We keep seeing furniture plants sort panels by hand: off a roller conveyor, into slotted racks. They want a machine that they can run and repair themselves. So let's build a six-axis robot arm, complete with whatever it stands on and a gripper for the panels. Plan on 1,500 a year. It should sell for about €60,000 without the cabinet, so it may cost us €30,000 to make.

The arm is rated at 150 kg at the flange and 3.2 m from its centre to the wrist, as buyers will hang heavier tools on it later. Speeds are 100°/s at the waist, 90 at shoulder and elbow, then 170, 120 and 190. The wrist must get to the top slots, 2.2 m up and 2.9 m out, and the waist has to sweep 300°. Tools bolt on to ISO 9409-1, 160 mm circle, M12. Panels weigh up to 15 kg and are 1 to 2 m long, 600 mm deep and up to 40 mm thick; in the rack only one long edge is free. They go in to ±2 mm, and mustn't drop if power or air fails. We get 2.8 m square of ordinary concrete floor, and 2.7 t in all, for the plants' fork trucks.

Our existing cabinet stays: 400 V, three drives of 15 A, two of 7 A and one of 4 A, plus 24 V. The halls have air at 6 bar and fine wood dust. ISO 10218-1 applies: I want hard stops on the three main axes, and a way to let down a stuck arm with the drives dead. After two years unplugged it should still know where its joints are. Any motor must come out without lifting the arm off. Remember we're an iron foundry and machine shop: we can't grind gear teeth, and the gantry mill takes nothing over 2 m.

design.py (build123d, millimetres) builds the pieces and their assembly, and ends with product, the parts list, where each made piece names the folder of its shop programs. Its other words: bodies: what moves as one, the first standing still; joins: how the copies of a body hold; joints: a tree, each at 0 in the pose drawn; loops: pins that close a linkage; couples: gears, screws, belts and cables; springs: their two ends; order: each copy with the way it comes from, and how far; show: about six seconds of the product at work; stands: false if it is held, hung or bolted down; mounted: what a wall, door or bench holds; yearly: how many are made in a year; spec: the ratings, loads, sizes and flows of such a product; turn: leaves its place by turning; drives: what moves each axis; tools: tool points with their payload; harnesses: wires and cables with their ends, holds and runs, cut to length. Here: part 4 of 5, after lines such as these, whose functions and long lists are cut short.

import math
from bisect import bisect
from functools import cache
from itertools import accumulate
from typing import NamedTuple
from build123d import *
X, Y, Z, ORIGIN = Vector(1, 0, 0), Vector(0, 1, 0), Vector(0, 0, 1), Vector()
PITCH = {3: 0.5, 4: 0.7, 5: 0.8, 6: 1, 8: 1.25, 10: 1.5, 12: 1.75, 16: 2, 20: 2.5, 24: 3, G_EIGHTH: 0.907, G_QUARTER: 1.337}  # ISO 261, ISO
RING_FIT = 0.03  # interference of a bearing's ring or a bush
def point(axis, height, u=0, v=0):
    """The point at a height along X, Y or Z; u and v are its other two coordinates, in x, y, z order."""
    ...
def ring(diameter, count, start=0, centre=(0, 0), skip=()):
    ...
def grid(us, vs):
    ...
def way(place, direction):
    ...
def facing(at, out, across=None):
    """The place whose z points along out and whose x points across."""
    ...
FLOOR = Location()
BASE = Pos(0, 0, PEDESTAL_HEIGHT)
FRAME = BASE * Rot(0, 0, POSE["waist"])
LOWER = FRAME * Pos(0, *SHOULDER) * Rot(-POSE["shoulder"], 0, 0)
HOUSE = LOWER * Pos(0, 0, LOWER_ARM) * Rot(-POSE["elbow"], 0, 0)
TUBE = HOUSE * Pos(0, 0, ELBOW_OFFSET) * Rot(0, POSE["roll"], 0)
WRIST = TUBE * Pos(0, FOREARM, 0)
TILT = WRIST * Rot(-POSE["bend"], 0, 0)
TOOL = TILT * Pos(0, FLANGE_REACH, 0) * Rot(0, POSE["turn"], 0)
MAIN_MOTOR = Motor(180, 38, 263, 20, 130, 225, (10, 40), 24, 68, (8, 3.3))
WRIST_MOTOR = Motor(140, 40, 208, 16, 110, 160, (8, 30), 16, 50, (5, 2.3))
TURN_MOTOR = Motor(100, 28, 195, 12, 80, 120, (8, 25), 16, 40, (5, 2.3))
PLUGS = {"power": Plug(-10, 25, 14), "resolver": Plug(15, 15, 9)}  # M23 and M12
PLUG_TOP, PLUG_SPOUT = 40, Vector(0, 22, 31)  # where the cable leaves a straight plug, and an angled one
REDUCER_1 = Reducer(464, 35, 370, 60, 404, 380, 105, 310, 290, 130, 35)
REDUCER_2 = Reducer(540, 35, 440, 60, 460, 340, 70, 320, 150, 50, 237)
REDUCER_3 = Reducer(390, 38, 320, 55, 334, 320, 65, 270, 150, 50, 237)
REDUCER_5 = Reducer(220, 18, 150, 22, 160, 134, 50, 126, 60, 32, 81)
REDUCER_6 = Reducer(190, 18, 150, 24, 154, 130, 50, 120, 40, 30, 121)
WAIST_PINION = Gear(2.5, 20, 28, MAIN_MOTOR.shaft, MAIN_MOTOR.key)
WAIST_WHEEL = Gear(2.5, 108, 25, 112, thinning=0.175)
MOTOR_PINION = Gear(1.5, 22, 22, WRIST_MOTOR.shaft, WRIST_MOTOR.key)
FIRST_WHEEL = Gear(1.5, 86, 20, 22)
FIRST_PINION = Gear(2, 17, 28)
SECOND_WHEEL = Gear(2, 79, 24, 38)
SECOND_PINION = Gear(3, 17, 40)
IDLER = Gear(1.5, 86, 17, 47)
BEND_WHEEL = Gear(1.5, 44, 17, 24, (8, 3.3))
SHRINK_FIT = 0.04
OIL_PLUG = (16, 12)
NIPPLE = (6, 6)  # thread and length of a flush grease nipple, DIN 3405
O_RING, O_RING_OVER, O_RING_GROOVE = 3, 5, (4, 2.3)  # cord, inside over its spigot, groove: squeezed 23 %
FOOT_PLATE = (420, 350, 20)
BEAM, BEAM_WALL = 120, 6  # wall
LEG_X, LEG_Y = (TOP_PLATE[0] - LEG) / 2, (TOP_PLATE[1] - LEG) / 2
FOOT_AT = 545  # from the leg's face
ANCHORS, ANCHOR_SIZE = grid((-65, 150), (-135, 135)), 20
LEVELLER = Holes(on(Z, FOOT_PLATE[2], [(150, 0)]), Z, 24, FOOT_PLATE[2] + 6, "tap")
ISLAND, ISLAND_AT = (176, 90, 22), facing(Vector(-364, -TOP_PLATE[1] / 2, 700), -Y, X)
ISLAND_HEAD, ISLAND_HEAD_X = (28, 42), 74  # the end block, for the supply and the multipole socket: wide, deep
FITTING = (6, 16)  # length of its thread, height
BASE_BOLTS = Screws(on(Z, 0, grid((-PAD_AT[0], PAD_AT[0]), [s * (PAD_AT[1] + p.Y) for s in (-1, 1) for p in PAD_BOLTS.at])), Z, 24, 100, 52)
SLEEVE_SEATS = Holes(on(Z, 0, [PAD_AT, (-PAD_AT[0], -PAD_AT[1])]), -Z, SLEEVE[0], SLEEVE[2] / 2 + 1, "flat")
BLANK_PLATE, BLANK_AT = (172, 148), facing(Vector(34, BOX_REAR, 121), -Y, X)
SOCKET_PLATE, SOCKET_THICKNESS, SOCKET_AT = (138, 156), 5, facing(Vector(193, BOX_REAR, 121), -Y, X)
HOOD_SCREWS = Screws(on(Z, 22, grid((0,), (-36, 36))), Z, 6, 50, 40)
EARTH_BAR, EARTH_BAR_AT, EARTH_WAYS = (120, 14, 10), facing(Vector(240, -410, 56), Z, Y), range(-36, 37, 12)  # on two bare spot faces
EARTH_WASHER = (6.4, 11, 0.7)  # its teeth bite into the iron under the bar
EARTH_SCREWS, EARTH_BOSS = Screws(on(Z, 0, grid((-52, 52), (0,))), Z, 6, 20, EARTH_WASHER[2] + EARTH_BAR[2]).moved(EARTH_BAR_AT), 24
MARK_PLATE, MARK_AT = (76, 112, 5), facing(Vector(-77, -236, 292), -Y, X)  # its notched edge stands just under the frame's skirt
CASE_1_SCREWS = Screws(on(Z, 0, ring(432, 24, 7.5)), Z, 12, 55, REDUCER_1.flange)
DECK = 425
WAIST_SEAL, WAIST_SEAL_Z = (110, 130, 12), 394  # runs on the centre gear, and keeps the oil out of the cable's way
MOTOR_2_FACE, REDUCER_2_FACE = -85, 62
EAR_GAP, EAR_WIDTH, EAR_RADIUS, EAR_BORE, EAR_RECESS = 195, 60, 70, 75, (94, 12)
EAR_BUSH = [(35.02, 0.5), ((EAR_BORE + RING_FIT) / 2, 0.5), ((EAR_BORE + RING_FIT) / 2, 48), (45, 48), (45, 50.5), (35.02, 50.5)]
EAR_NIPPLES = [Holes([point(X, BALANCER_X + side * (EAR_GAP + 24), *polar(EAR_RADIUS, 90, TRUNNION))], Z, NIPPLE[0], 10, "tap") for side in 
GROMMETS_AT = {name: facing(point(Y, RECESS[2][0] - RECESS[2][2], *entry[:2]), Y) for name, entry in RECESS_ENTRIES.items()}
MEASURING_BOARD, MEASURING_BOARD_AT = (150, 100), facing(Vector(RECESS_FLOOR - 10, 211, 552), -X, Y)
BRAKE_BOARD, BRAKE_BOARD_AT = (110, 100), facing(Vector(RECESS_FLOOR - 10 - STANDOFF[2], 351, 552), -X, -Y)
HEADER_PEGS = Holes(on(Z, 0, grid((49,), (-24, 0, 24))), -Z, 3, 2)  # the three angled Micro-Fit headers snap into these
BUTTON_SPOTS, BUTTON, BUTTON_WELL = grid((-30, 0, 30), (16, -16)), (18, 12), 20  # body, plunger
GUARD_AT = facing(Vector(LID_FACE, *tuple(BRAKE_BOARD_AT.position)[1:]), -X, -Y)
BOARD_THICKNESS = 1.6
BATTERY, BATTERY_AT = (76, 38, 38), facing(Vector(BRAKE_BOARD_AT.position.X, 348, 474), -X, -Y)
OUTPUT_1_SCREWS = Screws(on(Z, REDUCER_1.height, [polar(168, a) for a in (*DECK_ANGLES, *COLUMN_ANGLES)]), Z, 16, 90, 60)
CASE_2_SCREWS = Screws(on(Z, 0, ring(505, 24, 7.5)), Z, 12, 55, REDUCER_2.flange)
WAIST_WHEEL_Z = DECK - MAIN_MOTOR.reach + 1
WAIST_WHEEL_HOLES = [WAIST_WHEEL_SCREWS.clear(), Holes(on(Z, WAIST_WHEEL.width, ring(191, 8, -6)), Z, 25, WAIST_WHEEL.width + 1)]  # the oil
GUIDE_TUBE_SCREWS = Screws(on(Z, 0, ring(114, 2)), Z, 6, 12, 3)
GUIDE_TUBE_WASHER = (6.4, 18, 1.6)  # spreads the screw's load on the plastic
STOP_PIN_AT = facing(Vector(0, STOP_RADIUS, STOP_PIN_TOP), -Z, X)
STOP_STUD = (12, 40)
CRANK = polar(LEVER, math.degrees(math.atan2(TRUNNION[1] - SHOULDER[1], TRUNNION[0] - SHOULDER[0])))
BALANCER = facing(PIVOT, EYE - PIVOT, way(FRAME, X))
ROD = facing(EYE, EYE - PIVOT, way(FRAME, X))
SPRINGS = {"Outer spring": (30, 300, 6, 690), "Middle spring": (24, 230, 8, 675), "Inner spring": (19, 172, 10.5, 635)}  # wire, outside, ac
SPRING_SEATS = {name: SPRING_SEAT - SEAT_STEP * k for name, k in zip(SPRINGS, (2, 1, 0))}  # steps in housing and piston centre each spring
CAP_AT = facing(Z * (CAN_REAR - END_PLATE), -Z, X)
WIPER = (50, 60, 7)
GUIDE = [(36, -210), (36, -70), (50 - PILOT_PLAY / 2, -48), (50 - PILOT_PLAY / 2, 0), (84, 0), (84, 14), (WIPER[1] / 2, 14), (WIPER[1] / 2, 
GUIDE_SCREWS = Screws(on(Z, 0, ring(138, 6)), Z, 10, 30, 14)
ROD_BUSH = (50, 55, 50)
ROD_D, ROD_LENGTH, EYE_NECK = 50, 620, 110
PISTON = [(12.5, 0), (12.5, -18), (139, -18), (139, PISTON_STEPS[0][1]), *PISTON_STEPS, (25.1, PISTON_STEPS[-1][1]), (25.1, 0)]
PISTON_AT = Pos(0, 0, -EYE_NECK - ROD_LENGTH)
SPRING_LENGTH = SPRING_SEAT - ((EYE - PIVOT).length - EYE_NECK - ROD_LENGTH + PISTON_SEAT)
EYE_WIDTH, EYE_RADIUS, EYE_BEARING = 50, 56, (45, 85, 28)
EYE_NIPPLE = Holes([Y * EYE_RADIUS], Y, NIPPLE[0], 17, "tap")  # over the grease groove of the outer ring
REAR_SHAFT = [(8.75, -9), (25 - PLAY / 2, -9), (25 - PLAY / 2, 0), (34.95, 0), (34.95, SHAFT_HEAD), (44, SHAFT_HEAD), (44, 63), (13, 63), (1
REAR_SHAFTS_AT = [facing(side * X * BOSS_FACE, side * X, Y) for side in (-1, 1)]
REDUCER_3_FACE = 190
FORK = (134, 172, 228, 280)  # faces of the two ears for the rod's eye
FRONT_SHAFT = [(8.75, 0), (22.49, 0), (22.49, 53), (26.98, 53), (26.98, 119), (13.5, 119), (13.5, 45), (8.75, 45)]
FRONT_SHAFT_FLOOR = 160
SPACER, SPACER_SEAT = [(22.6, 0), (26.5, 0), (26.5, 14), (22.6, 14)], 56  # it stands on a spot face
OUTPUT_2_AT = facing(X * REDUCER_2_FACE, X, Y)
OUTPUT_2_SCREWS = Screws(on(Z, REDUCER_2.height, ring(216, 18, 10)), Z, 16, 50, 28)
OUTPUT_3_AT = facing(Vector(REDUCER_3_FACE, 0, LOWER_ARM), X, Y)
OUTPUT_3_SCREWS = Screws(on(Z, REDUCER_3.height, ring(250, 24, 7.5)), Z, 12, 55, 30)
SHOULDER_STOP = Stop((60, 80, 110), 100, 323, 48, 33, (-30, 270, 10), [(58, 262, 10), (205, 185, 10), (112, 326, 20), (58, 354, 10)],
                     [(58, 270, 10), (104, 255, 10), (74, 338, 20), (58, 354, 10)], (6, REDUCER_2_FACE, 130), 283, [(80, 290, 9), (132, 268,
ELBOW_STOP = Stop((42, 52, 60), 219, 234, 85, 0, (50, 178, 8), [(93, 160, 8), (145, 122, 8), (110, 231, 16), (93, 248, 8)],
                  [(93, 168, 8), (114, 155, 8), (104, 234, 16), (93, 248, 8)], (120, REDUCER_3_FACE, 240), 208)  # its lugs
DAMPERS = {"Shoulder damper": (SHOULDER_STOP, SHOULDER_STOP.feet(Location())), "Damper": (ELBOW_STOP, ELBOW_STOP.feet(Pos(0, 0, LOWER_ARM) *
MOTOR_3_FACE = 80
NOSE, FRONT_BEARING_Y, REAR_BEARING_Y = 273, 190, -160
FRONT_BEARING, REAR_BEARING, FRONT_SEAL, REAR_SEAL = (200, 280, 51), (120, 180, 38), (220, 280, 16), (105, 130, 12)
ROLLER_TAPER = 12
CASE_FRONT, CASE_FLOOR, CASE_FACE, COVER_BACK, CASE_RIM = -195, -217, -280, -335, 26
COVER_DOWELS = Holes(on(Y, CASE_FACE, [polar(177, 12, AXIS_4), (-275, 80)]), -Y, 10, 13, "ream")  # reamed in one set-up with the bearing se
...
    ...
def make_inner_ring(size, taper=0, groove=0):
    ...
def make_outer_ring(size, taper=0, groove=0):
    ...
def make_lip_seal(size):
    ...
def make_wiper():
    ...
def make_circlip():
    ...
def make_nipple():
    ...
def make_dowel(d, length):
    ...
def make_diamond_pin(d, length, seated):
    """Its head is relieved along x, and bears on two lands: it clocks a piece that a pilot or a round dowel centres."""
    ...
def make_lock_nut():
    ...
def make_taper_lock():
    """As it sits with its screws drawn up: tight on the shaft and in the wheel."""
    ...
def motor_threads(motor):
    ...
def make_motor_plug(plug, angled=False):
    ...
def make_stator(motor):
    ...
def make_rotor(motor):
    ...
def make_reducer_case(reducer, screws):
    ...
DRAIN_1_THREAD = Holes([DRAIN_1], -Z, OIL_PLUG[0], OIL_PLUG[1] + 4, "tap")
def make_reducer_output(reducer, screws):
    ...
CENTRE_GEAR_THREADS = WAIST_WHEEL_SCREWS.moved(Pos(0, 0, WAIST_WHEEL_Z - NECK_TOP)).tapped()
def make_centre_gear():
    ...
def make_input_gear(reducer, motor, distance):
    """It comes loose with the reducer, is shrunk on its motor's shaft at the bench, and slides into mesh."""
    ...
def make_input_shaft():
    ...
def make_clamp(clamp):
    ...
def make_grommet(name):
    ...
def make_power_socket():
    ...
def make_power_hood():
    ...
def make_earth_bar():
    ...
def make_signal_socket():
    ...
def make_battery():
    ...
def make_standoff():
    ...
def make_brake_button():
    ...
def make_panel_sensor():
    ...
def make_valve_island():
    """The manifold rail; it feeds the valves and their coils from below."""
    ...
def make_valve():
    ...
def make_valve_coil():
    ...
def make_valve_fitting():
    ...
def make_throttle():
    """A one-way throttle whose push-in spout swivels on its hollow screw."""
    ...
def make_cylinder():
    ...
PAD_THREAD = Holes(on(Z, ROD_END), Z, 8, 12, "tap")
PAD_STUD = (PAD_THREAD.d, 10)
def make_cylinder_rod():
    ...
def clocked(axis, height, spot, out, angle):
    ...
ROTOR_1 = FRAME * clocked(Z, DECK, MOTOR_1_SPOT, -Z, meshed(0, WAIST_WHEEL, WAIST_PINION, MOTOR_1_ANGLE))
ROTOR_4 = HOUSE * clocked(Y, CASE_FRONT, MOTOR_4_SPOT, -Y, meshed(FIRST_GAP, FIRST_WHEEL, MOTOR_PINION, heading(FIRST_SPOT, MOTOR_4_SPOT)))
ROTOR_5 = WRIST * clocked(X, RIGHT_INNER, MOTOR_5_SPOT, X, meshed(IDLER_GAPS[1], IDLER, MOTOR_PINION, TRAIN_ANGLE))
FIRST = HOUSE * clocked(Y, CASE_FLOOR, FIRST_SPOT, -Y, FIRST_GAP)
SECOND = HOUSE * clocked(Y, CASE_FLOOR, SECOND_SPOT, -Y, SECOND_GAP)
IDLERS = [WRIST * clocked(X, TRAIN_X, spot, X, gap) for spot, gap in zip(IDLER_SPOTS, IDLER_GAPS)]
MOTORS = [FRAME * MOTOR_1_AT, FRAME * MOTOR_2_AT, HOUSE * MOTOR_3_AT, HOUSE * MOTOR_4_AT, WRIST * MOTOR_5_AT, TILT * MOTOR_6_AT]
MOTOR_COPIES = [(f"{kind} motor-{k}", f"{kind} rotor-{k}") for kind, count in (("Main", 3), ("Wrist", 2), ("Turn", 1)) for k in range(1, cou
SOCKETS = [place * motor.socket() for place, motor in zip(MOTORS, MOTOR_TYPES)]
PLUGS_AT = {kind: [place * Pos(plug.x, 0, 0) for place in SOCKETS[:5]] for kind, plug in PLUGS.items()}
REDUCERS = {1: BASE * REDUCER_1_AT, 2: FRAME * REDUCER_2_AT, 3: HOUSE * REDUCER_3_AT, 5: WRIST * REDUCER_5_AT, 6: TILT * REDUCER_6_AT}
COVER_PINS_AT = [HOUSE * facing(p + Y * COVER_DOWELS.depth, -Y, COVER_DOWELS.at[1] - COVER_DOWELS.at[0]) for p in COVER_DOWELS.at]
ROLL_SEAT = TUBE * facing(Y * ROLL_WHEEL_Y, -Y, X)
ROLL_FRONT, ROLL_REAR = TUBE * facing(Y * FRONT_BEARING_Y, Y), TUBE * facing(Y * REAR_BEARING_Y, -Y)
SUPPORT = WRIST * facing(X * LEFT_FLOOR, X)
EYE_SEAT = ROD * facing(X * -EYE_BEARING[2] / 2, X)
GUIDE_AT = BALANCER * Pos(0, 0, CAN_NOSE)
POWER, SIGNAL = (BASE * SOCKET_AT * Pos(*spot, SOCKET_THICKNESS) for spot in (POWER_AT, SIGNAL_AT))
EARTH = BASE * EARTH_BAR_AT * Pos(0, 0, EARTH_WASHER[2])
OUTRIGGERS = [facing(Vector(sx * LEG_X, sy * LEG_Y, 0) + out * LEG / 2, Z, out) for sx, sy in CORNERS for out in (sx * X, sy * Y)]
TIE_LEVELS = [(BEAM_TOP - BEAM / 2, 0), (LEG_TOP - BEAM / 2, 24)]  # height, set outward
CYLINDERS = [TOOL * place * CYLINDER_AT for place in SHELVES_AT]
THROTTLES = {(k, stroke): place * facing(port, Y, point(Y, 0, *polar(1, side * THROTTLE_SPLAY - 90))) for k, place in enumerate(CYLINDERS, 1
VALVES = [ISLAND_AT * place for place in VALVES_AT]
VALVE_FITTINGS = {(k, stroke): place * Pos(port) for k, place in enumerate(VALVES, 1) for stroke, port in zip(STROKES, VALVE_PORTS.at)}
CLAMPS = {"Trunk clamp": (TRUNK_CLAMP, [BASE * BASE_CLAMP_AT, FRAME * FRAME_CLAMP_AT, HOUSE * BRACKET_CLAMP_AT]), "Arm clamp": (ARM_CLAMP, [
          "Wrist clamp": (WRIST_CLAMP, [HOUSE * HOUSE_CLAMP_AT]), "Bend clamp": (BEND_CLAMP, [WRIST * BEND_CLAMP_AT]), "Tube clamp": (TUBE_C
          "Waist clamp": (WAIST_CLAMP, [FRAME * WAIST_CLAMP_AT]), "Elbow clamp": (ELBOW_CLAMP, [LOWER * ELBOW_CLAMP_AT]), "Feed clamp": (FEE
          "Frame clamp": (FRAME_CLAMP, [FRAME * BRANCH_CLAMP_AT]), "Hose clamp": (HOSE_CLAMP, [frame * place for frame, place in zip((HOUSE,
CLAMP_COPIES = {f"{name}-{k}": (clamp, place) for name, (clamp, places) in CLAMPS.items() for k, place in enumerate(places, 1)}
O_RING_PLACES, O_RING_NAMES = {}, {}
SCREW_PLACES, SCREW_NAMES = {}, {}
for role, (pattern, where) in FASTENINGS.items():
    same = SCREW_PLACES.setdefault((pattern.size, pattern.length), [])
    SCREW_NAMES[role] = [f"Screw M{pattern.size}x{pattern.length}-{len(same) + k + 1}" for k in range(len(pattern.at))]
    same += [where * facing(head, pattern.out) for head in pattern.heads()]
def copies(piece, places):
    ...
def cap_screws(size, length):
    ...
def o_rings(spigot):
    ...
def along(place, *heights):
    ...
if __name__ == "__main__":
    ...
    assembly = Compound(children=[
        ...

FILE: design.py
        *copies(make_anchor(), [place * Pos(FOOT_AT + u, v, FOOT_PLATE[2]) for place in OUTRIGGERS for u, v in ANCHORS]),  # Anchor
        *copies(make_m24_bolt(50), [place * Pos(FOOT_AT + LEVELLER.at[0].X, 0, 50) for place in OUTRIGGERS]),  # Levelling bolt
        ISLAND_AT * make_valve_island(),  # Valve island-1
        *copies(make_valve(), VALVES),  # Valve
        *copies(make_valve_coil(), VALVES),  # Valve coil
        *copies(make_valve_fitting(), VALVE_FITTINGS.values()),  # Valve fitting
        *copies(make_guide_sleeve(), [BASE * Pos(p - Z * PAD_HOLES[0].depth) for p in SLEEVE_SEATS.at]),  # Guide sleeve

        BASE * make_base(),  # Base-1
        *copies(make_round(sleeve(25, 44, 4)), [BASE * Pos(p) for p in BASE_BOLTS.heads()]),  # Base washer
        *copies(make_m24_bolt(BASE_BOLTS.length), [BASE * Pos(p) for p in BASE_BOLTS.heads(4)]),  # Base bolt
        BASE * make_base_cover(),  # Base cover-1
        BASE * BLANK_AT * make_blank_plate(),  # Blank plate-1
        BASE * SOCKET_AT * make_connector_plate(),  # Connector plate-1
        POWER * make_power_socket(),  # Power socket-1
        POWER * make_power_hood(),  # Power hood-1
        SIGNAL * make_signal_socket(),  # Signal socket-1
        *copies(make_round(sleeve(*EARTH_WASHER)), [BASE * Pos(p) for p in EARTH_SCREWS.at]),  # Earth washer
        EARTH * make_earth_bar(),  # Earth bar-1
        BASE * MARK_AT * make_zero_mark(),  # Zero mark-1
        REDUCERS[1] * make_reducer_case(REDUCER_1, CASE_1_SCREWS),  # Reducer 1 case-1
        REDUCERS[1] * make_reducer_output(REDUCER_1, OUTPUT_1_SCREWS),  # Reducer 1 output-1
        REDUCERS[1] * make_centre_gear(),  # Reducer 1 input-1
        FRAME * Pos(0, 0, WAIST_WHEEL_Z) * make_gear(WAIST_WHEEL, holes=WAIST_WHEEL_HOLES),  # Waist wheel-1
        ROTOR_1 * Pos(0, 0, MAIN_MOTOR.reach - WAIST_PINION.width) * make_gear(WAIST_PINION, SHRINK_FIT),  # Waist pinion-1

        FRAME * make_frame(),  # Frame-1
        FRAME * Pos(0, 0, DECK) * make_protection_tube(),  # Protection tube-1
        *copies(make_round(sleeve(*GUIDE_TUBE_WASHER)), [FRAME * Pos(p) for p in GUIDE_TUBE_SCREWS.heads(DECK)]),  # Tube washer
        FRAME * STOP_PIN_AT * make_stop_pin(),  # Stop pin-1
        FRAME * STOP_PIN_AT * Pos(0, 0, STOP_STUD[1] / 2) * make_round([*shank(*STOP_STUD), (0, 0)]),  # Stop stud-1
        FRAME * Pos(0, 0, WAIST_SEAL_Z + 1) * make_lip_seal(WAIST_SEAL),  # Waist seal-1
        FRAME * MEASURING_BOARD_AT * make_board(MEASURING_BOARD),  # Measuring board-1
        FRAME * BRAKE_BOARD_AT * make_board(BRAKE_BOARD, HEADER_PEGS),  # Brake board-1
        *copies(make_brake_button(), [FRAME * BRAKE_BOARD_AT * Pos(*spot, BOARD_THICKNESS) for spot in BUTTON_SPOTS]),  # Brake button
        *copies(make_standoff(), [FRAME * facing(p, -X) for p in STANDOFF_FEET]),  # Standoff
        FRAME * BATTERY_AT * make_battery(),  # Battery-1
        FRAME * GROMMETS_AT["Recess grommet"] * make_grommet("Recess grommet"),  # Recess grommet-1
        FRAME * GROMMETS_AT["Supply grommet"] * make_grommet("Supply grommet"),  # Supply grommet-1
        FRAME * make_recess_cover(),  # Recess cover-1
        FRAME * make_battery_lid(),  # Battery lid-1
        FRAME * GUARD_AT * make_button_guard(),  # Button guard-1
        REDUCERS[2] * make_reducer_case(REDUCER_2, CASE_2_SCREWS),  # Reducer 2 case-1
        LOWER * OUTPUT_2_AT * make_reducer_output(REDUCER_2, OUTPUT_2_SCREWS),  # Reducer 2 output-1
        REDUCERS[2] * Rot(0, 0, 180) * make_input_gear(REDUCER_2, MAIN_MOTOR, REDUCER_2_FACE - MOTOR_2_FACE),  # Reducer 2 input-1
        LOWER * make_lower_arm(),  # Lower arm-1
        *copies(make_damper(SHOULDER_STOP), [LOWER * foot for foot in DAMPERS["Shoulder damper"][1]]),  # Shoulder damper
        *copies(make_damper(ELBOW_STOP), [LOWER * foot for foot in DAMPERS["Damper"][1]]),  # Damper

        BALANCER * make_balancer_housing(),  # Balancer housing-1
        BALANCER * make_end_plate(),  # End plate-1
        BALANCER * CAP_AT * make_balancer_cap(),  # Balancer cap-1
        GUIDE_AT * make_rod_guide(),  # Rod guide-1
        *copies(make_round(sleeve(ROD_D + 0.08, ROD_BUSH[1] + RING_FIT, ROD_BUSH[2])), along(GUIDE_AT, GUIDE[-1][1], GUIDE_SCREWS.grip - WIPER[2] - ROD_BUSH[2])),  # Rod bush
        GUIDE_AT * facing(Z * GUIDE_SCREWS.grip, -Z) * make_wiper(),  # Rod wiper-1
        BALANCER * Pos(0, 0, SPRING_SEATS["Outer spring"] - SPRING_LENGTH) * make_spring("Outer spring"),  # Outer spring-1
        BALANCER * Pos(0, 0, SPRING_SEATS["Middle spring"] - SPRING_LENGTH) * make_spring("Middle spring"),  # Middle spring-1
        BALANCER * Pos(0, 0, SPRING_SEATS["Inner spring"] - SPRING_LENGTH) * make_spring("Inner spring"),  # Inner spring-1
        ROD * PISTON_AT * make_piston_rod(),  # Piston rod-1
        ROD * PISTON_AT * make_turned(PISTON),  # Piston-1
        ROD * PISTON_AT * facing(Z * PISTON[1][1], -Z) * make_m24_bolt(60),  # Piston bolt-1
        ROD * Pos(0, 0, 35 - EYE_NECK) * make_round([*shank(24, 70), (0, 0)]),  # Eye stud-1
        ROD * make_rod_eye(),  # Rod eye-1
        EYE_SEAT * make_outer_ring(EYE_BEARING),  # Eye bearing outer-1
        EYE_SEAT * make_inner_ring(EYE_BEARING),  # Eye bearing inner-1
        EYE_SEAT * Pos(0, 0, EYE_BEARING[2]) * make_circlip(),  # Eye circlip-1
        *copies(make_nipple(), [frame * facing(holes.at[0], holes.out) for frame, holes in zip((ROD, FRAME, FRAME), (EYE_NIPPLE, *EAR_NIPPLES))]),  # Grease nipple
        LOWER * facing(point(X, FORK[1], *CRANK), X) * make_turned(SPACER),  # Eye spacer-1
        LOWER * facing(point(X, FRONT_SHAFT_FLOOR + 1, *CRANK), X) * make_turned(FRONT_SHAFT),  # Front shaft-1
        *copies(make_turned(REAR_SHAFT), [BALANCER * place for place in REAR_SHAFTS_AT]),  # Rear shaft
        *copies(make_round(EAR_BUSH), [BALANCER * facing(side * X * EAR_GAP, side * X) for side in (-1, 1)]),  # Ear bush

        HOUSE * make_arm_house(),  # Arm house-1
        REDUCERS[3] * make_reducer_case(REDUCER_3, CASE_3_SCREWS),  # Reducer 3 case-1
        LOWER * OUTPUT_3_AT * make_reducer_output(REDUCER_3, OUTPUT_3_SCREWS),  # Reducer 3 output-1
        REDUCERS[3] * make_input_gear(REDUCER_3, MAIN_MOTOR, REDUCER_3_FACE - MOTOR_3_FACE),  # Reducer 3 input-1
        HOUSE * make_gear_cover(),  # Gear cover-1
        HOUSE * make_cable_bracket(),  # Cable bracket-1
        ROLL_FRONT * make_outer_ring(FRONT_BEARING, ROLLER_TAPER),  # Front bearing outer-1
        ROLL_FRONT * make_inner_ring(FRONT_BEARING, ROLLER_TAPER),  # Front bearing inner-1
        ROLL_REAR * make_outer_ring(REAR_BEARING, ROLLER_TAPER),  # Rear bearing outer-1
        ROLL_REAR * make_inner_ring(REAR_BEARING, ROLLER_TAPER),  # Rear bearing inner-1
        TUBE * facing(Y * (NOSE - FRONT_SEAL[2]), Y) * make_lip_seal(FRONT_SEAL),  # Front seal-1
        TUBE * facing(Y * (CASE_FACE - 1), -Y) * make_lip_seal(REAR_SEAL),  # Rear seal-1
        *copies(make_gear(MOTOR_PINION, SHRINK_FIT / 2), [place * Pos(0, 0, WRIST_MOTOR.reach - MOTOR_PINION.width) for place in (ROTOR_4, ROTOR_5)]),  # Motor pinion
        FIRST * make_pinion_shaft(FIRST_SHAFT, FIRST_PINION),  # First pinion shaft-1
        FIRST * Pos(0, 0, FIRST_SHAFT[2][1] - FIRST_WHEEL.width) * make_gear(FIRST_WHEEL),  # First wheel-1
        *copies(make_outer_ring(FIRST_BEARING), along(FIRST, -FIRST_BEARING[2], SHAFT_SPAN + END_FLOAT)),  # First bearing outer
        *copies(make_inner_ring(FIRST_BEARING), along(FIRST, -FIRST_BEARING[2], SHAFT_SPAN)),  # First bearing inner
        SECOND * make_pinion_shaft(SECOND_SHAFT, SECOND_PINION),  # Second pinion shaft-1
        SECOND * Pos(0, 0, SECOND_SHAFT[4][1]) * make_gear(SECOND_WHEEL),  # Second wheel-1
        *copies(make_outer_ring(SECOND_BEARING), along(SECOND, -SECOND_BEARING[2], SHAFT_SPAN + END_FLOAT)),  # Second bearing outer
        *copies(make_inner_ring(SECOND_BEARING), along(SECOND, -SECOND_BEARING[2], SHAFT_SPAN)),  # Second bearing inner
        COVER_PINS_AT[0] * make_dowel(COVER_DOWELS.d, 24),  # Cover dowel-1
        COVER_PINS_AT[1] * make_diamond_pin(COVER_DOWELS.d, 24, COVER_DOWELS.depth),  # Cover diamond pin-1
        ROLL_SEAT * make_roll_wheel(),  # Roll wheel-1
        ROLL_SEAT * Pos(0, 0, ROLL_LIP) * make_taper_lock(),  # Taper lock-1
        ROLL_REAR * Pos(0, 0, REAR_BEARING[2]) * make_lock_nut(),  # Lock nut-1
        TUBE * HOLLOW_SHAFT_AT * make_hollow_shaft(),  # Hollow shaft-1
        TUBE * facing(Y * JOURNAL_END, Y) * make_turned(SEAL_RING),  # Seal ring-1
        TUBE * facing(WRIST_DOWEL.at[0] - Y * WRIST_DOWEL.depth, Y) * make_dowel(WRIST_DOWEL.d, 20),  # Wrist dowel-1
        TUBE * make_arm_tube(),  # Arm tube-1
        TUBE * make_hatch_cover(),  # Hatch cover-1

        WRIST * make_wrist_housing(),  # Wrist housing-1
        WRIST * make_dished_cover("Wrist cable cover"),  # Wrist cable cover-1
        WRIST * make_dished_cover("Wrist gear cover"),  # Wrist gear cover-1
        WRIST * make_heat_shield(),  # Heat shield-1
        REDUCERS[5] * make_reducer_case(REDUCER_5, CASE_5_SCREWS),  # Reducer 5 case-1
        TILT * REDUCER_5_AT * make_reducer_output(REDUCER_5, OUTPUT_5_SCREWS),  # Reducer 5 output-1
        REDUCERS[5] * make_input_shaft(),  # Reducer 5 input-1
        WRIST * clocked(X, TRAIN_X, (0, 0), X, TRAIN_ANGLE) * make_gear(BEND_WHEEL, SHRINK_FIT),  # Bend wheel-1
        *copies(make_idler(), IDLERS),  # Idler
        *copies(make_turned(IDLER_STUD), [place * Pos(0, 0, STUD_FACE - TRAIN_X) for place in IDLERS]),  # Idler stud
        *copies(make_outer_ring(IDLER_BEARING), [place * Pos(0, 0, IDLER_LIP) for place in IDLERS]),  # Idler bearing outer
        *copies(make_inner_ring(IDLER_BEARING), [place * Pos(0, 0, IDLER_LIP) for place in IDLERS]),  # Idler bearing inner
        *copies(make_round(sleeve(8.4, 24, 2)), [place * Pos(0, 0, IDLER.width) for place in IDLERS]),  # Idler washer

        SUPPORT * make_outer_ring(SUPPORT_BEARING, groove=BALL_GROOVE),  # Support bearing outer-1
        SUPPORT * make_inner_ring(SUPPORT_BEARING, groove=BALL_GROOVE),  # Support bearing inner-1
        TILT * make_tilt_housing(),  # Tilt housing-1
        TILT * make_hose_arm(),  # Hose arm-1
        TILT * TRUNNION_SLEEVE_AT * make_turned(TRUNNION_SLEEVE, *TRUNNION_HOLES),  # Trunnion-1
        TILT * make_dished_cover("Motor 6 cover"),  # Motor 6 cover-1
        REDUCERS[6] * make_reducer_case(REDUCER_6, CASE_6_SCREWS),  # Reducer 6 case-1
        REDUCERS[6] * make_reducer_output(REDUCER_6, OUTPUT_6_SCREWS),  # Reducer 6 output-1
        REDUCERS[6] * Rot(0, 0, 180) * make_input_gear(REDUCER_6, TURN_MOTOR, REDUCER_6_FACE - MOTOR_6_FACE),  # Reducer 6 input-1
        TOOL * DISC_AT * make_turning_disc(),  # Turning disc-1

        *copies(make_stator(MAIN_MOTOR), MOTORS[:3]),  # Main motor
        *copies(make_rotor(MAIN_MOTOR), [ROTOR_1, *MOTORS[1:3]]),  # Main rotor
        *copies(make_motor_cover(MAIN_MOTOR), [place * MAIN_MOTOR.back() for place in MOTORS[:3]]),  # Main motor cover
        *copies(make_stator(WRIST_MOTOR), MOTORS[3:5]),  # Wrist motor
        *copies(make_rotor(WRIST_MOTOR), [ROTOR_4, ROTOR_5]),  # Wrist rotor
        *copies(make_motor_cover(WRIST_MOTOR), [place * WRIST_MOTOR.back() for place in MOTORS[3:5]]),  # Wrist motor cover
        MOTORS[5] * make_stator(TURN_MOTOR),  # Turn motor-1
        MOTORS[5] * make_rotor(TURN_MOTOR),  # Turn rotor-1
        *copies(make_gland_cover(), SOCKETS[:5]),  # Gland cover
        *copies(make_motor_plug(PLUGS["power"]), PLUGS_AT["power"][:4]),  # Power plug
        *copies(make_motor_plug(PLUGS["resolver"]), PLUGS_AT["resolver"][:4]),  # Resolver plug
        PLUGS_AT["power"][4] * make_motor_plug(PLUGS["power"], angled=True),  # Angled power plug-1
        PLUGS_AT["resolver"][4] * make_motor_plug(PLUGS["resolver"], angled=True),  # Angled resolver plug-1
        *copies(make_oil_plug(), [frame * facing(*plug) for frame, plugs in zip((FRAME, HOUSE, WRIST, REDUCERS[1], HOUSE), OIL_PLUGS.values()) for plug in plugs]),  # Oil plug
        *o_rings(MAIN_MOTOR.spigot),  # O-ring 135x3
        *o_rings(WRIST_MOTOR.spigot),  # O-ring 115x3
        *o_rings(TURN_MOTOR.spigot),  # O-ring 85x3
        *o_rings(REDUCER_1.spigot),  # O-ring 375x3
        *o_rings(REDUCER_1.pilot),  # O-ring 295x3
        *o_rings(REDUCER_2.spigot),  # O-ring 445x3
        *o_rings(REDUCER_3.spigot),  # O-ring 325x3
        *o_rings(REDUCER_5.spigot),  # O-ring 155x3
        *o_rings(REDUCER_5.pilot),  # O-ring 65x3
        *o_rings(SHAFT_PILOT),  # O-ring 105x3
        *copies(make_clamp(TRUNK_CLAMP), CLAMPS["Trunk clamp"][1]),  # Trunk clamp
        *copies(make_clamp(ARM_CLAMP), CLAMPS["Arm clamp"][1]),  # Arm clamp
        *copies(make_clamp(WRIST_CLAMP), CLAMPS["Wrist clamp"][1]),  # Wrist clamp
        *copies(make_clamp(BEND_CLAMP), CLAMPS["Bend clamp"][1]),  # Bend clamp
        *copies(make_clamp(TUBE_CLAMP), CLAMPS["Tube clamp"][1]),  # Tube clamp
        *copies(make_clamp(FRAME_CLAMP), CLAMPS["Frame clamp"][1]),  # Frame clamp
        *copies(make_clamp(WAIST_CLAMP), CLAMPS["Waist clamp"][1]),  # Waist clamp
        *copies(make_clamp(ELBOW_CLAMP), CLAMPS["Elbow clamp"][1]),  # Elbow clamp
        *copies(make_clamp(FEED_CLAMP), CLAMPS["Feed clamp"][1]),  # Feed clamp
        *copies(make_clamp(HOSE_CLAMP), CLAMPS["Hose clamp"][1]),  # Hose clamp

        TOOL * DISC_AT * facing(TOOL_DOWEL.at[0] - Z * TOOL_DOWEL.depth, Z, Y) * make_diamond_pin(TOOL_DOWEL.d, 24, TOOL_DOWEL.depth),  # Tool dowel-1
        TOOL * facing(BEAM_DOWEL.at[0] - Y * BEAM_DOWEL.depth, Y, Z) * make_diamond_pin(BEAM_DOWEL.d, 24, BEAM_DOWEL.depth),  # Beam dowel-1
        TOOL * DISC_AT * make_tool_adapter(),  # Tool adapter-1
        TOOL * make_gripper_beam(),  # Gripper beam-1
        TOOL * make_hose_tab(),  # Hose tab-1
        *copies(make_jaw_carrier(), [TOOL * place for place in CARRIERS_AT]),  # Jaw carrier
        TOOL * Pos(0, BEAM_FRONT, 0) * make_fixed_jaw(),  # Fixed jaw-1
        *copies(make_cylinder_shelf(), [TOOL * place for place in SHELVES_AT]),  # Cylinder shelf
        *copies(make_cylinder(), CYLINDERS),  # Cylinder
        *copies(make_cylinder_rod(), CYLINDERS),  # Cylinder rod
        *copies(make_throttle(), THROTTLES.values()),  # Throttle
        *copies(make_round([*shank(*PAD_STUD), (20, 0), (20, 10, 2), (0, 10)]), [place * Pos(PAD_THREAD.at[0]) for place in CYLINDERS]),  # Clamp pad
        TOOL * SENSOR_AT * make_panel_sensor(),  # Panel sensor-1

        *cap_screws(3, 6),  # Screw M3x6
        *cap_screws(3, 35),  # Screw M3x35
        *cap_screws(4, 8),  # Screw M4x8
        *cap_screws(4, 10),  # Screw M4x10
        *cap_screws(5, 12),  # Screw M5x12
        *cap_screws(5, 16),  # Screw M5x16
        *cap_screws(5, 30),  # Screw M5x30
        *cap_screws(6, 12),  # Screw M6x12
        *cap_screws(6, 16),  # Screw M6x16
        *cap_screws(6, 20),  # Screw M6x20
        *cap_screws(6, 25),  # Screw M6x25
        *cap_screws(6, 30),  # Screw M6x30
        *cap_screws(6, 40),  # Screw M6x40
        *cap_screws(6, 45),  # Screw M6x45
        *cap_screws(6, 50),  # Screw M6x50
        *cap_screws(6, 60),  # Screw M6x60
        *cap_screws(6, 90),  # Screw M6x90
        *cap_screws(8, 10),  # Screw M8x10
        *cap_screws(8, 16),  # Screw M8x16
        *cap_screws(8, 25),  # Screw M8x25
        *cap_screws(8, 30),  # Screw M8x30
        *cap_screws(8, 35),  # Screw M8x35
        *cap_screws(8, 40),  # Screw M8x40
        *cap_screws(10, 30),  # Screw M10x30
        *cap_screws(10, 40),  # Screw M10x40
        *cap_screws(10, 80),  # Screw M10x80
        *cap_screws(12, 12),  # Screw M12x12
        *cap_screws(12, 50),  # Screw M12x50
        *cap_screws(12, 55),  # Screw M12x55
        *cap_screws(16, 50),  # Screw M16x50
        *cap_screws(16, 70),  # Screw M16x70
        *cap_screws(16, 90),  # Screw M16x90
    ])


# ================================================================ Wiring
# The controller stands in a cabinet of its own, with the six drives, a fuse for each supply, the contactors and the stop circuit that cuts them.
#   Drives, 3 x 400 V, 15 A (axes 1 to 3), 7 A (4, 5) and 4 A (6): screened power cable, power socket, sheathed ETFE single cores to each motor's power plug. No cable in the arm is over 6 mm across,
#   so they bear the twist: 310 degrees a metre on axis 1, 220 on axis 4. All signal cables are screened.
#   Earth: the connector's own leading contact bonds its shell and hood; 6 mm2 lead from it to the earth bar on the base, and from there a core as thick as its phases to each motor.
#   Brakes, 24 V, 3.7 A: power cable, arm harness, brake board J1; J2 and J3 feed the six coils, which hold when the power is off. Only LIFT or a held button feeds a coil.
#   Measuring, 24 V, 0.3 A, and RS-422: signal cable, signal socket, arm harness, measuring board J1; J2 to J7 read each motor's resolver and PTC through a plug of their own,
#   and earth the screens; the battery on J8 keeps the count.
#   Gripper, 24 V, 0.5 A, and air at 6 bar: valve cable and supply hose to the valve island; two hoses from each valve to its cylinder, and the sensor's cable, run with the arm harness.
def at(frame, x=0, y=0, z=0):
    return (frame * Pos(x, y, z)).position


def via(frame, *spots):
    return [at(frame, *spot) for spot in spots]


def end(copy, by, place, **more):
    return {"on": copy, "by": by, "at": place.position, "out": way(place, Z), "row": way(place, X), **more}


def floor_end(x, d):
    return {"by": "open", "at": Vector(x, FLOOR_DUCT, d / 2 + 1), "out": Y}


def breakout(frame, spot, direction):
    return {"at": at(frame, *spot), "along": way(frame, direction)}


def cores(nets, colours, amps, first=1):
    """Cores from pins first onward to pins 1 onward."""
    return [[net, str(k + first - 1), str(k), colour, amps * (net != "PE")] for k, (net, colour) in enumerate(zip(nets, colours), 1)]


def phase_nets(axis):
    return [phase if phase == "PE" else f"{phase}{axis}" for phase in PHASES]


def motor_cores(axis):
    """Three phases from the power socket, and the earth from the bar."""
    size, amps = MOTOR_WIRES[axis]
    starts = [("earth", axis) if phase == "PE" else ("power", 3 * axis - 2 + "UVW".index(phase)) for phase in PHASES]
    return [{"kind": f"1x{size} ETFE robot cable 600 V", "from": start, "to": f"power {axis}", "cores": [[net, str(pin), *rest]]}
            for (start, pin), (net, _, *rest) in zip(starts, cores(phase_nets(axis), PHASES.values(), amps))]


def earth_end(*ways):
    side, level = EARTH_BAR[1] / 2, EARTH_BAR[2] / 2
    middle = sum(EARTH_WAYS[k] for k in ways) / len(ways)
    return end("Earth bar-1", "ferrule", EARTH * facing((middle, side, level), Y, X), pins={str(pin): at(EARTH, EARTH_WAYS[k], side, level) for pin, k in enumerate(ways, 1)})


def resolver_cable(axis, start, finish):
    nets = ("EXC", "REF", f"SIN{axis}", "REF", f"COS{axis}", "REF", f"PTC{axis}", "GND", "GND")
    return {"kind": "9x0.14 screened robot cable, four twisted pairs and a drain wire", "from": start, "to": finish, "cores": cores(nets, CORE_COLOURS, 0.02)}


def brake_cable(axis):
    pin = (axis - 1) % 3 + 1
    return {"kind": "2x0.34 robot cable 600 V", "from": f"brakes {(axis + 2) // 3}", "to": f"power {axis}",
            "cores": [[f"BRAKE{axis}", str(pin), BRAKE_PINS[0], "white", 0.75], ["0VB", str(pin + 3), BRAKE_PINS[1], "black", 0.75]]}


def plug_copies(kind):
    return [*[f"{kind.title()} plug-{k}" for k in range(1, 5)], f"Angled {kind} plug-1"]


def plug_end(kind, axis):
    outlet = facing(PLUG_SPOUT, Y, X) if axis == 5 else Pos(0, 0, PLUG_TOP)
    return end(MOTOR_COPIES[axis - 1][0], PLUG_TYPES[kind], PLUGS_AT[kind][axis - 1] * outlet, drawn=plug_copies(kind)[axis - 1], keyed="by its length")


def to_motor(axis, hold, lengths, frame, *spots):
    """Power and brake cable share a sleeve; the resolver's cable runs beside them."""
    aside = way(SOCKETS[axis - 1], X) * 18
    return [{"via": [hold, lengths[0], *via(frame, *spots), f"power {axis}"], "cover": "sleeve"}, [hold, lengths[1], *[p + aside for p in via(frame, *spots)], f"resolver {axis}"]]


def to_throttle(k, place):
    """A hose hangs in a bight from the gripper's breakout to its cylinder."""
    x, z = CLAMP_X[k - 1], BIGHTS[k - 1]
    return [*via(TOOL, (GRIPPER_BREAKOUT + 70, 220, z + 70), ((x + GRIPPER_BREAKOUT) / 2, 200, z), (x - 30, 160, z + 40)), at(place, 50, 0, THROTTLE_SPOUT.Z)]


def single_line(name, start, finish, run, holds=(), **cable):
    return {"name": name, "ends": {"a": start, "b": finish}, "holds": dict(holds), "runs": [["a", *run, "b"]], "cables": [{"from": "a", "to": "b", **cable}]}


FLOOR_DUCT = -1200  # where the floor cables leave for the cabinet
AXES = range(1, 7)
PHASES = {"U": "black", "PE": "green-yellow", "W": "grey", "V": "brown"}  # pins 1 to 4 of an M23 power plug
MOTOR_WIRES = {1: (4, 15), 2: (4, 15), 3: (4, 15), 4: (1.5, 7), 5: (1.5, 7), 6: (0.75, 4)}  # mm2, amps
PLUG_TYPES, BRAKE_PINS = {"power": "M23 8", "resolver": "M12 12"}, ("7", "8")
# The leads of motor 6 end in two couplings on the heat shield, under the wrist's cable cover.
COUPLINGS = {"power": ("Mini-Fit 2x4", Vector(-152, -300, -14)), "resolver": ("Micro-Fit 2x5", Vector(-152, -300, 10))}
CORE_COLOURS = ("white", "brown", "green", "yellow", "grey", "pink", "blue", "red", "black")  # DIN 47100
HOSE = {"kind": "white PU hose 6x4", "d": 6}
GRIPPER_BREAKOUT, BIGHTS = -400, (-690, -600, -430, -360, -370, -380)
VALVE_TAILS = (230, 225, 205, 200, 185, 180, 160, 165, 135, 140, 115, 125)
CYLINDER_TAILS = (1280, 1120, 1000, 850, 520, 460, 760, 740, 900, 890, 1040, 1050)
CLAMP_HOLDS = {name: {"by": name, "at": at(place, z=clamp.centre), "along": way(place, X)} for name, (clamp, place) in CLAMP_COPIES.items()}
ARM_HARNESS = {
    "name": "Arm harness", "after": SCREW_NAMES["power hood"][0],
    "ends": {
        "power": end("Power socket-1", "ferrule", POWER * facing(Z * -10, -Z, X), pins={str(k): at(POWER, *spot, -10) for k, spot in enumerate(grid((-12, -4, 4, 12), range(-30, 31, 10)), 1)}),
        "earth": earth_end(*AXES),
        "signal": end("Signal socket-1", "solder", SIGNAL * facing(Z * -20, -Z, X), pins={str(k): at(SIGNAL, *spot, -20) for k, spot in enumerate(ring(10, 7), 1)}),
        **{f"{kind} {k}": plug_end(kind, k) for kind in PLUGS for k in AXES[:5]},
        **{f"{kind} 6": end("Heat shield-1", by, WRIST * facing(spot, -Y, Z), mates=f"Motor 6 leads.{kind}") for kind, (by, spot) in COUPLINGS.items()},
        "serial": {"board": "Measuring board-1", "ref": "J1", "keyed": "coding key"},
        **{f"channel {k}": {"board": "Measuring board-1", "ref": f"J{k + 1}", "keyed": "numbered"} for k in AXES},
        **{f"brakes {k}": {"board": "Brake board-1", "ref": f"J{k + 1}", "keyed": "numbered"} for k in range(3)},
        **{f"valve {k} {stroke}": end(f"Valve fitting-{n}", "fitting", place * Pos(0, 0, FITTING[1])) for n, ((k, stroke), place) in enumerate(VALVE_FITTINGS.items(), 1)},
        **{f"cylinder {k} {stroke}": end(f"Throttle-{n}", "fitting", place * facing(THROTTLE_SPOUT, X, Y)) for n, ((k, stroke), place) in enumerate(THROTTLES.items(), 1)},
        "sensor": end("Panel sensor-1", "M8 4", TOOL * SENSOR_AT * facing(Vector(0, SENSOR[1] / 2, SENSOR[2] / 2), Y, X)),
        "cell": floor_end(-150, 6),
    },
    "holds": {
        **{name: hold for name, hold in CLAMP_HOLDS.items() if name != "Bend clamp-1"},
        "Hose clamp-2": {**CLAMP_HOLDS["Hose clamp-2"], "after": SCREW_NAMES["Hose clamp-2"][0]},
        "island": breakout(FLOOR, (-262, -555, 735), Vector(1, 0, 0.55)),
        **{hold: {"by": f"{name}-1", "at": at(FRAME * place, z=-10), "along": way(FRAME, Y)} for hold, (name, place) in zip(("recess", "supply"), GROMMETS_AT.items())},
        "house": breakout(HOUSE, (-175, -10, 270), Vector(-0.2, -0.7, -0.7)),
        "gripper": breakout(TOOL, (GRIPPER_BREAKOUT, 190, -210), X - Z),
    },
    "runs": [
        {"via": ["power", 300, *via(BASE, (150, -460, 115), (50, -430, 85)), "Trunk clamp-1"], "cover": "ties"},
        {"via": ["earth", 300, *via(BASE, (150, -405, 62), (50, -420, 70)), "Trunk clamp-1"], "cover": "ties"},
        ["signal", 360, *via(BASE, (205, -455, 80), (50, -435, 65)), "Trunk clamp-1"],
        ["cell", 1500, *via(FLOOR, (-155, -880, 70), (-225, -650, 400), (-215, -590, 800), (-170, -535, 875), (-50, -430, 875)), "Trunk clamp-1"],
        *[[f"valve {k} {stroke}", length, at(place, 12, -4, 58), at(FLOOR, -295, -553, 715), "island"] for ((k, stroke), place), length in zip(VALVE_FITTINGS.items(), VALVE_TAILS)],
        {"via": ["island", 465, *via(FLOOR, (-170, -570, 810), (-105, -540, 878), (-30, -440, 885)), "Trunk clamp-1"], "cover": "grey ties"},
        {"via": ["Trunk clamp-1", 905, *via(BASE, (0, -200, 70), (0, -50, 50), (0, 0, 180)), at(FRAME, z=400), "Waist clamp-1"], "cover": "braid"},
        {"via": ["Waist clamp-1", 430, *via(FRAME, (15, -8, 672), (70, -18, 695), (128, -12, 650), (138, 0, 540)), "Trunk clamp-2"], "cover": "ties"},
        {"via": ["Waist clamp-1", 220, *via(FRAME, (-15, 10, 660), (-55, 48, 662)), "Feed clamp-1"], "cover": "grey braid"},
        {"via": ["Frame clamp-1", 225, *via(FRAME, (-55, 55, 475), (-22, 24, 530)), "Waist clamp-1"], "cover": "braid"},
        {"via": ["Feed clamp-1", 265, *via(FRAME, (-215, 62, 620), (-262, 15, 632)), "power 1"], "cover": "sleeve"},
        ["recess", 290, *via(FRAME, (-205, 55, 500), (-250, -8, 555), (-236, -34, 612)), "resolver 1"],
        {"via": ["Feed clamp-1", 320, *via(FRAME, (-212, 74, 648), (-290, 115, 762)), "power 2"], "cover": "sleeve"},
        ["Feed clamp-1", 195, *via(FRAME, (-185, 52, 612), (-198, 36, 578)), "supply"],
        ["recess", 430, *via(FRAME, (-198, 55, 530), (-205, 62, 640), (-265, 125, 762)), "resolver 2"],
        {"via": ["Frame clamp-1", 130, at(FRAME, -175, 70, 478), "recess"], "cover": "braid"},
        ["supply", 275, *via(FRAME, (-205, 190, 530), (-236, 222, 560), (-232, 180, 592)), "serial"],
        *[["recess", length, at(FRAME, -218, 205, 535 - 14 * ((k - 1) // 2)), f"channel {k}"] for k, length in zip(AXES, (195, 215, 175, 255, 175, 230))],
        *[{"via": [hold, length, at(FRAME, -228, 215, z), f"brakes {k}"], "cover": "tape"} for k, (hold, z, length) in enumerate((("supply", 545, 190), ("recess", 520, 200), ("recess", 535, 210)))],
        {"via": ["Trunk clamp-2", 985, *via(FRAME, (310, 25, 500), (372, 100, 620), (385, 220, 745)), *via(LOWER, (335, -5, 50), (310, 25, 180), (332, 50, 330)), "Arm clamp-1"], "cover": "braid"},
        {"via": ["Arm clamp-1", 700, "Elbow clamp-1"], "cover": "braid"},
        {"via": ["Elbow clamp-1", 705, at(LOWER, 365, 0, 1190), *via(HOUSE, (425, 40, 30), (465, 55, 115), (490, 95, 205), (465, 160, 320), (380, 205, 395)), "Trunk clamp-3"], "cover": "grey ties"},
        {"via": ["Trunk clamp-3", 610, *via(HOUSE, (150, 205, 397), (30, 170, 405), (-110, 70, 365)), "house"], "cover": "braid"},
        *to_motor(3, "house", (505, 465), HOUSE, (-185, -30, 190), (-170, 70, 140), (-150, 185, 70)),
        *to_motor(4, "house", (375, 390), HOUSE, (-195, -85, 245), (-235, -130, 310), (-290, -70, 355)),
        {"via": ["house", 380, *via(HOUSE, (-195, -105, 140), (-213, -165, 45)), "Wrist clamp-1"], "cover": "sleeve"},
        {"via": ["Wrist clamp-1", 1765, *via(HOUSE, (-208, -335, 45), (-160, -390, 125), (-70, -400, 180)), *via(TUBE, (-5, -330, -10), (0, -150, 0), (0, 250, 0), (0, 700, 0)), "Tube clamp-1"], "cover": "sleeve"},
        *to_motor(5, "Tube clamp-1", (310, 310), WRIST, (-20, -410, -25), (-38, -365, -45)),
        *[{"via": ["Tube clamp-1", length, *via(WRIST, (-20, -400, -10), (-80, -365, spot.Z - 5), (-140, -355, spot.Z)), f"{kind} 6"], "cover": "sleeve"} for (kind, (_, spot)), length in zip(COUPLINGS.items(), (410, 415))],
        {"via": ["Trunk clamp-3", 231, "Hose clamp-5", 175, "Hose clamp-1"], "cover": "grey ties"},
        # One free length each for the whole range of roll, bend and turn. Past 100 degrees of bend the beam's ends meet the forearm as it turns, and the cell keeps it from that.
        {"via": ["Hose clamp-1", 2390, at(HOUSE, -200, 250, 375), *via(TOOL, (-250, -1080, 600), (-250, -860, 50), (-265, -700, -330), (-275, -540, -510), (-255, -430, -380), (-235, -400, -40)),
                 "Hose clamp-2", 430, *via(WRIST, (-235, -60, 100), (-245, 30, 150)),
                 "Hose clamp-3", 1520, *via(TOOL, (-295, -50, -230), (-315, -70, -580), (-370, -220, -560), (-350, -160, -220), (-375, -15, -120)),
                 "Hose clamp-4", 370, *via(TOOL, (-520, 50, -120), (-520, 140, -135), (-460, 185, -165)), "gripper"], "cover": "grey ties"},
        *[["gripper", length, *to_throttle(k, place), f"cylinder {k} {stroke}"] for ((k, stroke), place), length in zip(THROTTLES.items(), CYLINDER_TAILS)],
        ["gripper", 580, *via(TOOL, (-280, 185, -270), (-75, 110, -240), (-5, 46, -140)), "sensor"],
    ],
    "cables": [
        *[cable for k in AXES for cable in motor_cores(k)],
        {"kind": "3x0.75 robot cable", "from": "power", "to": "brakes 0", "cores": cores(("LIFT", "+24VB", "0VB"), ("orange", "red", "blue"), 3.7, 19)},
        *[brake_cable(k) for k in AXES],
        {"kind": "7x0.14 screened robot cable, three twisted pairs and a drain wire", "from": "signal", "to": "serial", "cores": cores(("+24V", "GND", "RX+", "RX-", "TX+", "TX-", "GND"), CORE_COLOURS, 0.3)},
        *[resolver_cable(k, f"channel {k}", f"resolver {k}") for k in AXES],
        *[{**HOSE, "from": f"valve {k} {stroke}", "to": f"cylinder {k} {stroke}"} for k, stroke in THROTTLES],
        {"kind": "4x0.14 screened robot cable", "from": "cell", "to": "sensor", "cores": cores(("+24VT", "TEACH", "0VT", "PANEL"), ("brown", "white", "blue", "black"), 0.1)},
    ],
}
HARNESSES = [
    ARM_HARNESS,
    {"name": "Earth lead", "after": ARM_HARNESS["after"],
     "ends": {"shell": end("Power socket-1", "ferrule", POWER * facing((0, -39, -10), -Z, X)), "bar": earth_end(0)},
     "runs": [["shell", 145, at(BASE, 172, -465, 70), "bar"]], "wires": [["PE", "shell.1", "bar.1", "6 mm2 flex green-yellow"]]},
    {"name": "Motor 6 leads", "after": ARM_HARNESS["after"],
     "ends": {"motor": end("Turn motor-1", "lead", TILT * facing(X * (LEAD_WELL[1] - TURN_MOTOR.side / 2), -X, Y), pitch=1),
              **{kind: end("Heat shield-1", by, WRIST * facing(spot, Y, Z), mates=f"Arm harness.{kind} 6") for kind, (by, spot) in COUPLINGS.items()}},
     "holds": {"Bend clamp-1": CLAMP_HOLDS["Bend clamp-1"]},
     "runs": [["Bend clamp-1", 657, *via(WRIST, (-165, -80, -65), (-165, 30, -70), (-170, 75, 0), (-182, 35, 65), (-188, -20, 40), (-160, -5, 5), (-120, 0, 0)), "motor"],
              {"via": ["power", 100, "Bend clamp-1"], "cover": "sleeve"}, ["resolver", 115, "Bend clamp-1"]],
     "wires": [*[[net, f"motor.{first}", f"power.{second}", f"{MOTOR_WIRES[6][0]} mm2 flex 600 V {colour}", amps] for net, first, second, colour, amps in cores(phase_nets(6), PHASES.values(), MOTOR_WIRES[6][1], 10)],
               *[[net, f"motor.{first}", f"power.{second}", f"0.34 mm2 flex 600 V {colour}", 0.75] for net, first, second, colour in zip(("BRAKE6", "0VB"), (14, 15), BRAKE_PINS, ("white", "black"))]],
     "cables": [resolver_cable(6, "motor", "resolver")]},
    {"name": "Battery lead", "after": ARM_HARNESS["after"],
     "ends": {"cells": end("Battery-1", "lead", FRAME * BATTERY_AT * facing(Vector(BATTERY[0] / 2, 0, BATTERY[2] / 2), X, Y)), "board": {"board": "Measuring board-1", "ref": "J8"}},
     "runs": [{"via": ["cells", 155, *via(FRAME, (-222, 265, 474), (-185, 225, 495)), "board"], "cover": "twisted"}],
     "wires": [["VBAT", "cells.1", "board.1", "AWG24 red", 0.05], ["GND", "cells.2", "board.2", "AWG24 black", 0.05]]},
    single_line("Power cable", end("Power socket-1", "heavy-duty 32", POWER * facing(Vector(0, -72, 42), -Y, X), drawn="Power hood-1", amps=40), floor_end(40, 24),
                [1165, *via(FLOOR, (150, -595, 680), (75, -680, 340), (45, -900, 90))], kind="grey screened motor cable, an earth core of 6 mm2, 9 cores of 4 mm2 and 12 thinner ones", d=24, amps=15),
    single_line("Signal cable", end("Signal socket-1", "M23 12", SIGNAL * Pos(0, 0, 18)), floor_end(110, 9),
                [1170, *via(FLOOR, (230, -690, 830), (180, -720, 480), (120, -900, 90))], kind="grey screened signal cable", d=9, amps=0.3),
    single_line("Valve cable", end("Valve island-1", "M12 8", ISLAND_AT * facing(Vector(ISLAND_HEAD_X, -ISLAND[1] / 2, 25), -Y, X)), floor_end(-175, 7),
                [1060, *via(FLOOR, (-290, -470, 520), (-240, -590, 260), (-180, -830, 60))], kind="black control cable", d=7, amps=0.5),
    single_line("Supply hose", end("Valve island-1", "fitting", ISLAND_AT * facing(Vector(ISLAND[0] / 2, 0, 25), X, Y)), floor_end(170, 12),
                [432, "tape", 1200, *via(FLOOR, (250, -445, 665), (295, -530, 520), (230, -680, 200), (175, -880, 50))],
                {"tape": {"by": "tape", "on": "Cross tie-3", "at": Vector(150, -LEG_Y - TIE_LEVELS[1][1] - BEAM / 2 - 6, TIE_LEVELS[1][0]), "along": X}}, kind="blue PU hose 12x8", d=12),
]


# ================================================================ Pieces
WHITE, BLACK = "#e6e4e2 paint", "#1d1d20 paint"
IRON, STEEL, SHEET_STEEL, GEAR_STEEL, SHAFT_STEEL = "ductile iron", "mild steel S235", "steel DC01", "case-hardening steel 16MnCr5", "alloy steel 42CrMo4"


def made(material, finish, *names):
    return {name: {"folder": name.lower().replace(" ", "_"), "material": material, "finish": finish} for name in names}


def bought(name, kg, finish="steel", material="steel", tapped=(), male=()):
    threads = [{"male": False, "d": holes.d, "pitch": PITCH[holes.d], "from": p, "to": p - holes.out * holes.depth} for holes in tapped for p in holes.at]
    threads += [{"male": True, "d": male[0], "pitch": PITCH[male[0]], "from": ORIGIN, "to": -Z * male[1]}] if male else []
    return {"bought": name, "grams": round(1000 * kg), "finish": finish, "material": material, **({"threads": threads} if threads else {})}


def motor_parts(kind, motor, name, kg):
    name = f"AC servo motor {name}, 400 V, with 24 V holding brake, resolver and PTC in the winding"
    return {f"{kind} motor": bought(name, 0.75 * kg, WHITE, tapped=motor_threads(motor)), f"{kind} rotor": bought(name, 0.25 * kg)}


def reducer_parts(axis, reducer, rating, kg, tapped, input_kg, input_tapped=()):
    name = f"cycloidal reducer {reducer.flange_d} mm, {reducer.ratio}:1, {rating} Nm, with main bearings and seals"
    return {f"Reducer {axis} case": bought(name, 0.45 * kg, WHITE), f"Reducer {axis} output": bought(name, 0.55 * kg, WHITE, tapped=tapped),
            f"Reducer {axis} input": bought(name, input_kg, tapped=input_tapped)}


def bearing_rings(piece, name):
    return {f"{piece} bearing {side}": {"bought": name, "material": "steel"} for side in ("outer", "inner")}


CLAMP_CYLINDER = "double-acting air cylinder ISO 15552, 40 x 80, tie rods, G1/4, rod end tapped M8"
CLAMP_VALVE = "plug-in 5/2 solenoid valve 24 V 1 W, spring return, G1/8"
PIECES = {
    **made(STEEL, BLACK, "Outrigger", "Manifold leg", "Leg", "Cross tie", "Side tie", "Brace", "Gusset", "Top plate"),
    **made(STEEL, "#55524f paint", "Foot plate"),
    **made(STEEL, "steel", "Pad"),
    **made(STEEL, WHITE, "End plate", "Connector plate", "Button guard", "Zero mark"),
    **made(STEEL, "zinc steel", "Cable bracket", "Hose arm"),
    **made(IRON, WHITE, "Base", "Frame", "Lower arm", "Balancer housing", "Arm house", "Arm tube", "Wrist housing", "Tilt housing", "Rod guide", "Rod eye"),
    **made(SHEET_STEEL, WHITE, "Base cover", "Blank plate", "Recess cover", "Battery lid"),
    **made(SHEET_STEEL, BLACK, "Hatch cover"),
    **made(SHEET_STEEL, "zinc steel", "Heat shield"),
    **made("aluminium A356", WHITE, "Gear cover", "Balancer cap", "Motor 6 cover"),
    **made("aluminium A380", WHITE, "Main motor cover", "Wrist motor cover", "Gland cover", "Wrist cable cover", "Wrist gear cover"),
    **made(GEAR_STEEL, "steel", "Waist wheel", "Waist pinion", "Motor pinion", "First pinion shaft", "First wheel", "Second pinion shaft", "Second wheel", "Roll wheel", "Bend wheel", "Idler"),
    **made(SHAFT_STEEL, "steel", "Guide sleeve", "Stop pin", "Piston", "Eye spacer", "Front shaft", "Rear shaft", "Idler stud", "Trunnion", "Turning disc", "Seal ring"),
    **made(SHAFT_STEEL, "blackened steel", "Hollow shaft"),
    **made("hardened shaft steel", "steel", "Piston rod"),
    **made("spring steel", "blackened steel", *SPRINGS),
    **made("PA6", "black plastic", "Protection tube"),
    **made("TPU", "#8d8885 plastic", *DAMPERS),
    **made("FR4", "green", "Measuring board", "Brake board"),
    **made("aluminium 6061-T6", "aluminium", "Tool adapter", "Gripper beam", "Jaw carrier", "Fixed jaw", "Cylinder shelf", "Hose tab"),
    **motor_parts("Main", MAIN_MOTOR, "6 kW, 30 Nm, 3600 rpm at most", 26),
    **motor_parts("Wrist", WRIST_MOTOR, "3 kW, 13 Nm, 3300 rpm at most", 13),
    **motor_parts("Turn", TURN_MOTOR, "2 kW, 6 Nm, 3900 rpm at most", 7),
    **reducer_parts(1, REDUCER_1, 4900, 92, [OUTPUT_1_SCREWS.tapped(), DRAIN_1_THREAD], 7, [CENTRE_GEAR_THREADS]),
    **reducer_parts(2, REDUCER_2, 7000, 110, [OUTPUT_2_SCREWS.tapped()], 2),
    **reducer_parts(3, REDUCER_3, 6000, 70, [OUTPUT_3_SCREWS.tapped()], 1.5),
    **reducer_parts(5, REDUCER_5, 1225, 13, [], 0.3),
    **reducer_parts(6, REDUCER_6, 784, 9.3, [OUTPUT_6_SCREWS.tapped()], 0.2),
    **bearing_rings("Eye", "sealed spherical roller bearing BS2-2209-2RS with grease groove, 45 x 85 x 28"),
    **bearing_rings("Front", "taper roller bearing 32940, 200 x 280 x 51"),
    **bearing_rings("Rear", "taper roller bearing 32024, 120 x 180 x 38"),
    **bearing_rings("First", "cylindrical roller bearing NJ 203 E C3, 17 x 40 x 12"),
    **bearing_rings("Second", "cylindrical roller bearing NJ 2205 E C3, 25 x 52 x 18"),
    **bearing_rings("Idler", "BEARING 6204"),
    **bearing_rings("Support", "sealed ball bearing 61916 C3, 80 x 110 x 16"),
    "Front seal": bought("radial shaft seal 220 x 280 x 16", 0.4, "black rubber", "rubber NBR"),
    "Rear seal": bought("radial shaft seal 105 x 130 x 12", 0.08, "black rubber", "rubber NBR"),
    "Waist seal": bought("radial shaft seal 110 x 130 x 12", 0.07, "black rubber", "rubber NBR"),
    **{f"O-ring {d + O_RING_OVER}x{O_RING}": {"bought": f"ORING {d + O_RING_OVER}x{O_RING}", "material": "rubber NBR", "finish": "black rubber"} for d in O_RING_PLACES},
    "Rod bush": bought("self-lubricating plain bearing bush 50 x 55 x 50", 0.17, "bronze", "bronze"),
    "Ear bush": bought("flanged plain bearing bush 70 x 75 x 50 with grease groove and holes", 0.3, "bronze", "bronze"),
    "Lock nut": {**bought("self-locking shaft nut M120x2", 1), "threads": [{"male": False, "d": LOCK_NUT[0], "pitch": LOCK_NUT_PITCH, "from": ORIGIN, "to": Z * LOCK_NUT[2]}]},
    "Taper lock": bought("taper locking assembly (shaft-hub clamp) 110 x 155, 9000 Nm", 2),
    "Oil plug": bought("oil plug M16 with sealing ring", 0.03, male=OIL_PLUG),
    "Anchor": bought("bonded floor anchor M20 with nut and washer", 0.3, "zinc steel"),
    "Idler washer": bought("washer ISO 7093, 8.4 x 24 x 2", 0.006),
    "Tube washer": bought("washer ISO 7093, 6.4 x 18 x 1.6", 0.003),
    "Earth washer": {"bought": "serrated lock washer DIN 6798 A 6.4", "material": "steel", "finish": "zinc steel"},
    "Levelling bolt": {"bought": "ISO4017 M24x50", "finish": "blackened steel"},
    "Base bolt": {"bought": "ISO4017 M24x100", "finish": "blackened steel"},
    "Piston bolt": {"bought": "ISO4017 M24x60"},
    "Base washer": {"bought": "ISO7089 M24", "finish": "blackened steel"},
    "Eye stud": bought("stud bolt DIN 976 M24x70, class 10.9", 0.21, "blackened steel", male=(24, 70)),
    "Stop stud": {"bought": "ROD M12x40"},
    "Eye circlip": {**bought("circlip DIN 472, 85 x 3", 0.025, "blackened steel", "spring steel"), "flexible": True},
    "Grease nipple": bought("flush grease nipple DIN 3405 M6", 0.002, "zinc steel", male=NIPPLE),
    "Rod wiper": bought("rod wiper seal 50 x 60 x 7", 0.02, "black rubber", "rubber NBR"),
    "Cover dowel": {"bought": "ISO2338 10x24"},
    "Wrist dowel": {"bought": "ISO2338 8x20"},

    "Cover diamond pin": bought("hardened diamond locating pin 10 x 24, shank m6, head g6", 0.013),
    **{name: bought("hardened diamond locating pin 12 x 24, shank m6, head g6", 0.018) for name in ("Tool dowel", "Beam dowel")},
    "Earth bar": bought("brass earth terminal bar 14 x 10 x 120, seven screw terminals for 10 mm2", 0.13, "brass", "brass"),
    "Power socket": bought("heavy-duty bulkhead connector 16 B, 830 V, 12 contacts of 40 A, 16 of 10 A and a leading earth contact on its shell", 0.2, "#c8c8c8 paint", "aluminium", [HOOD_SCREWS.tapped()]),
    "Power hood": bought("heavy-duty hood 16 B with side entry, screen gland and screw locking", 0.3, "#3a3a3c paint", "aluminium"),
    **{name: bought(f"{shape} M23 power plug, 8 contacts, 630 V 28 A, earth first, push-pull latch, overmoulded with sealing collar", 0.07, "black rubber", "rubber NBR")
       for name, shape in (("Power plug", "straight"), ("Angled power plug", "angled"))},
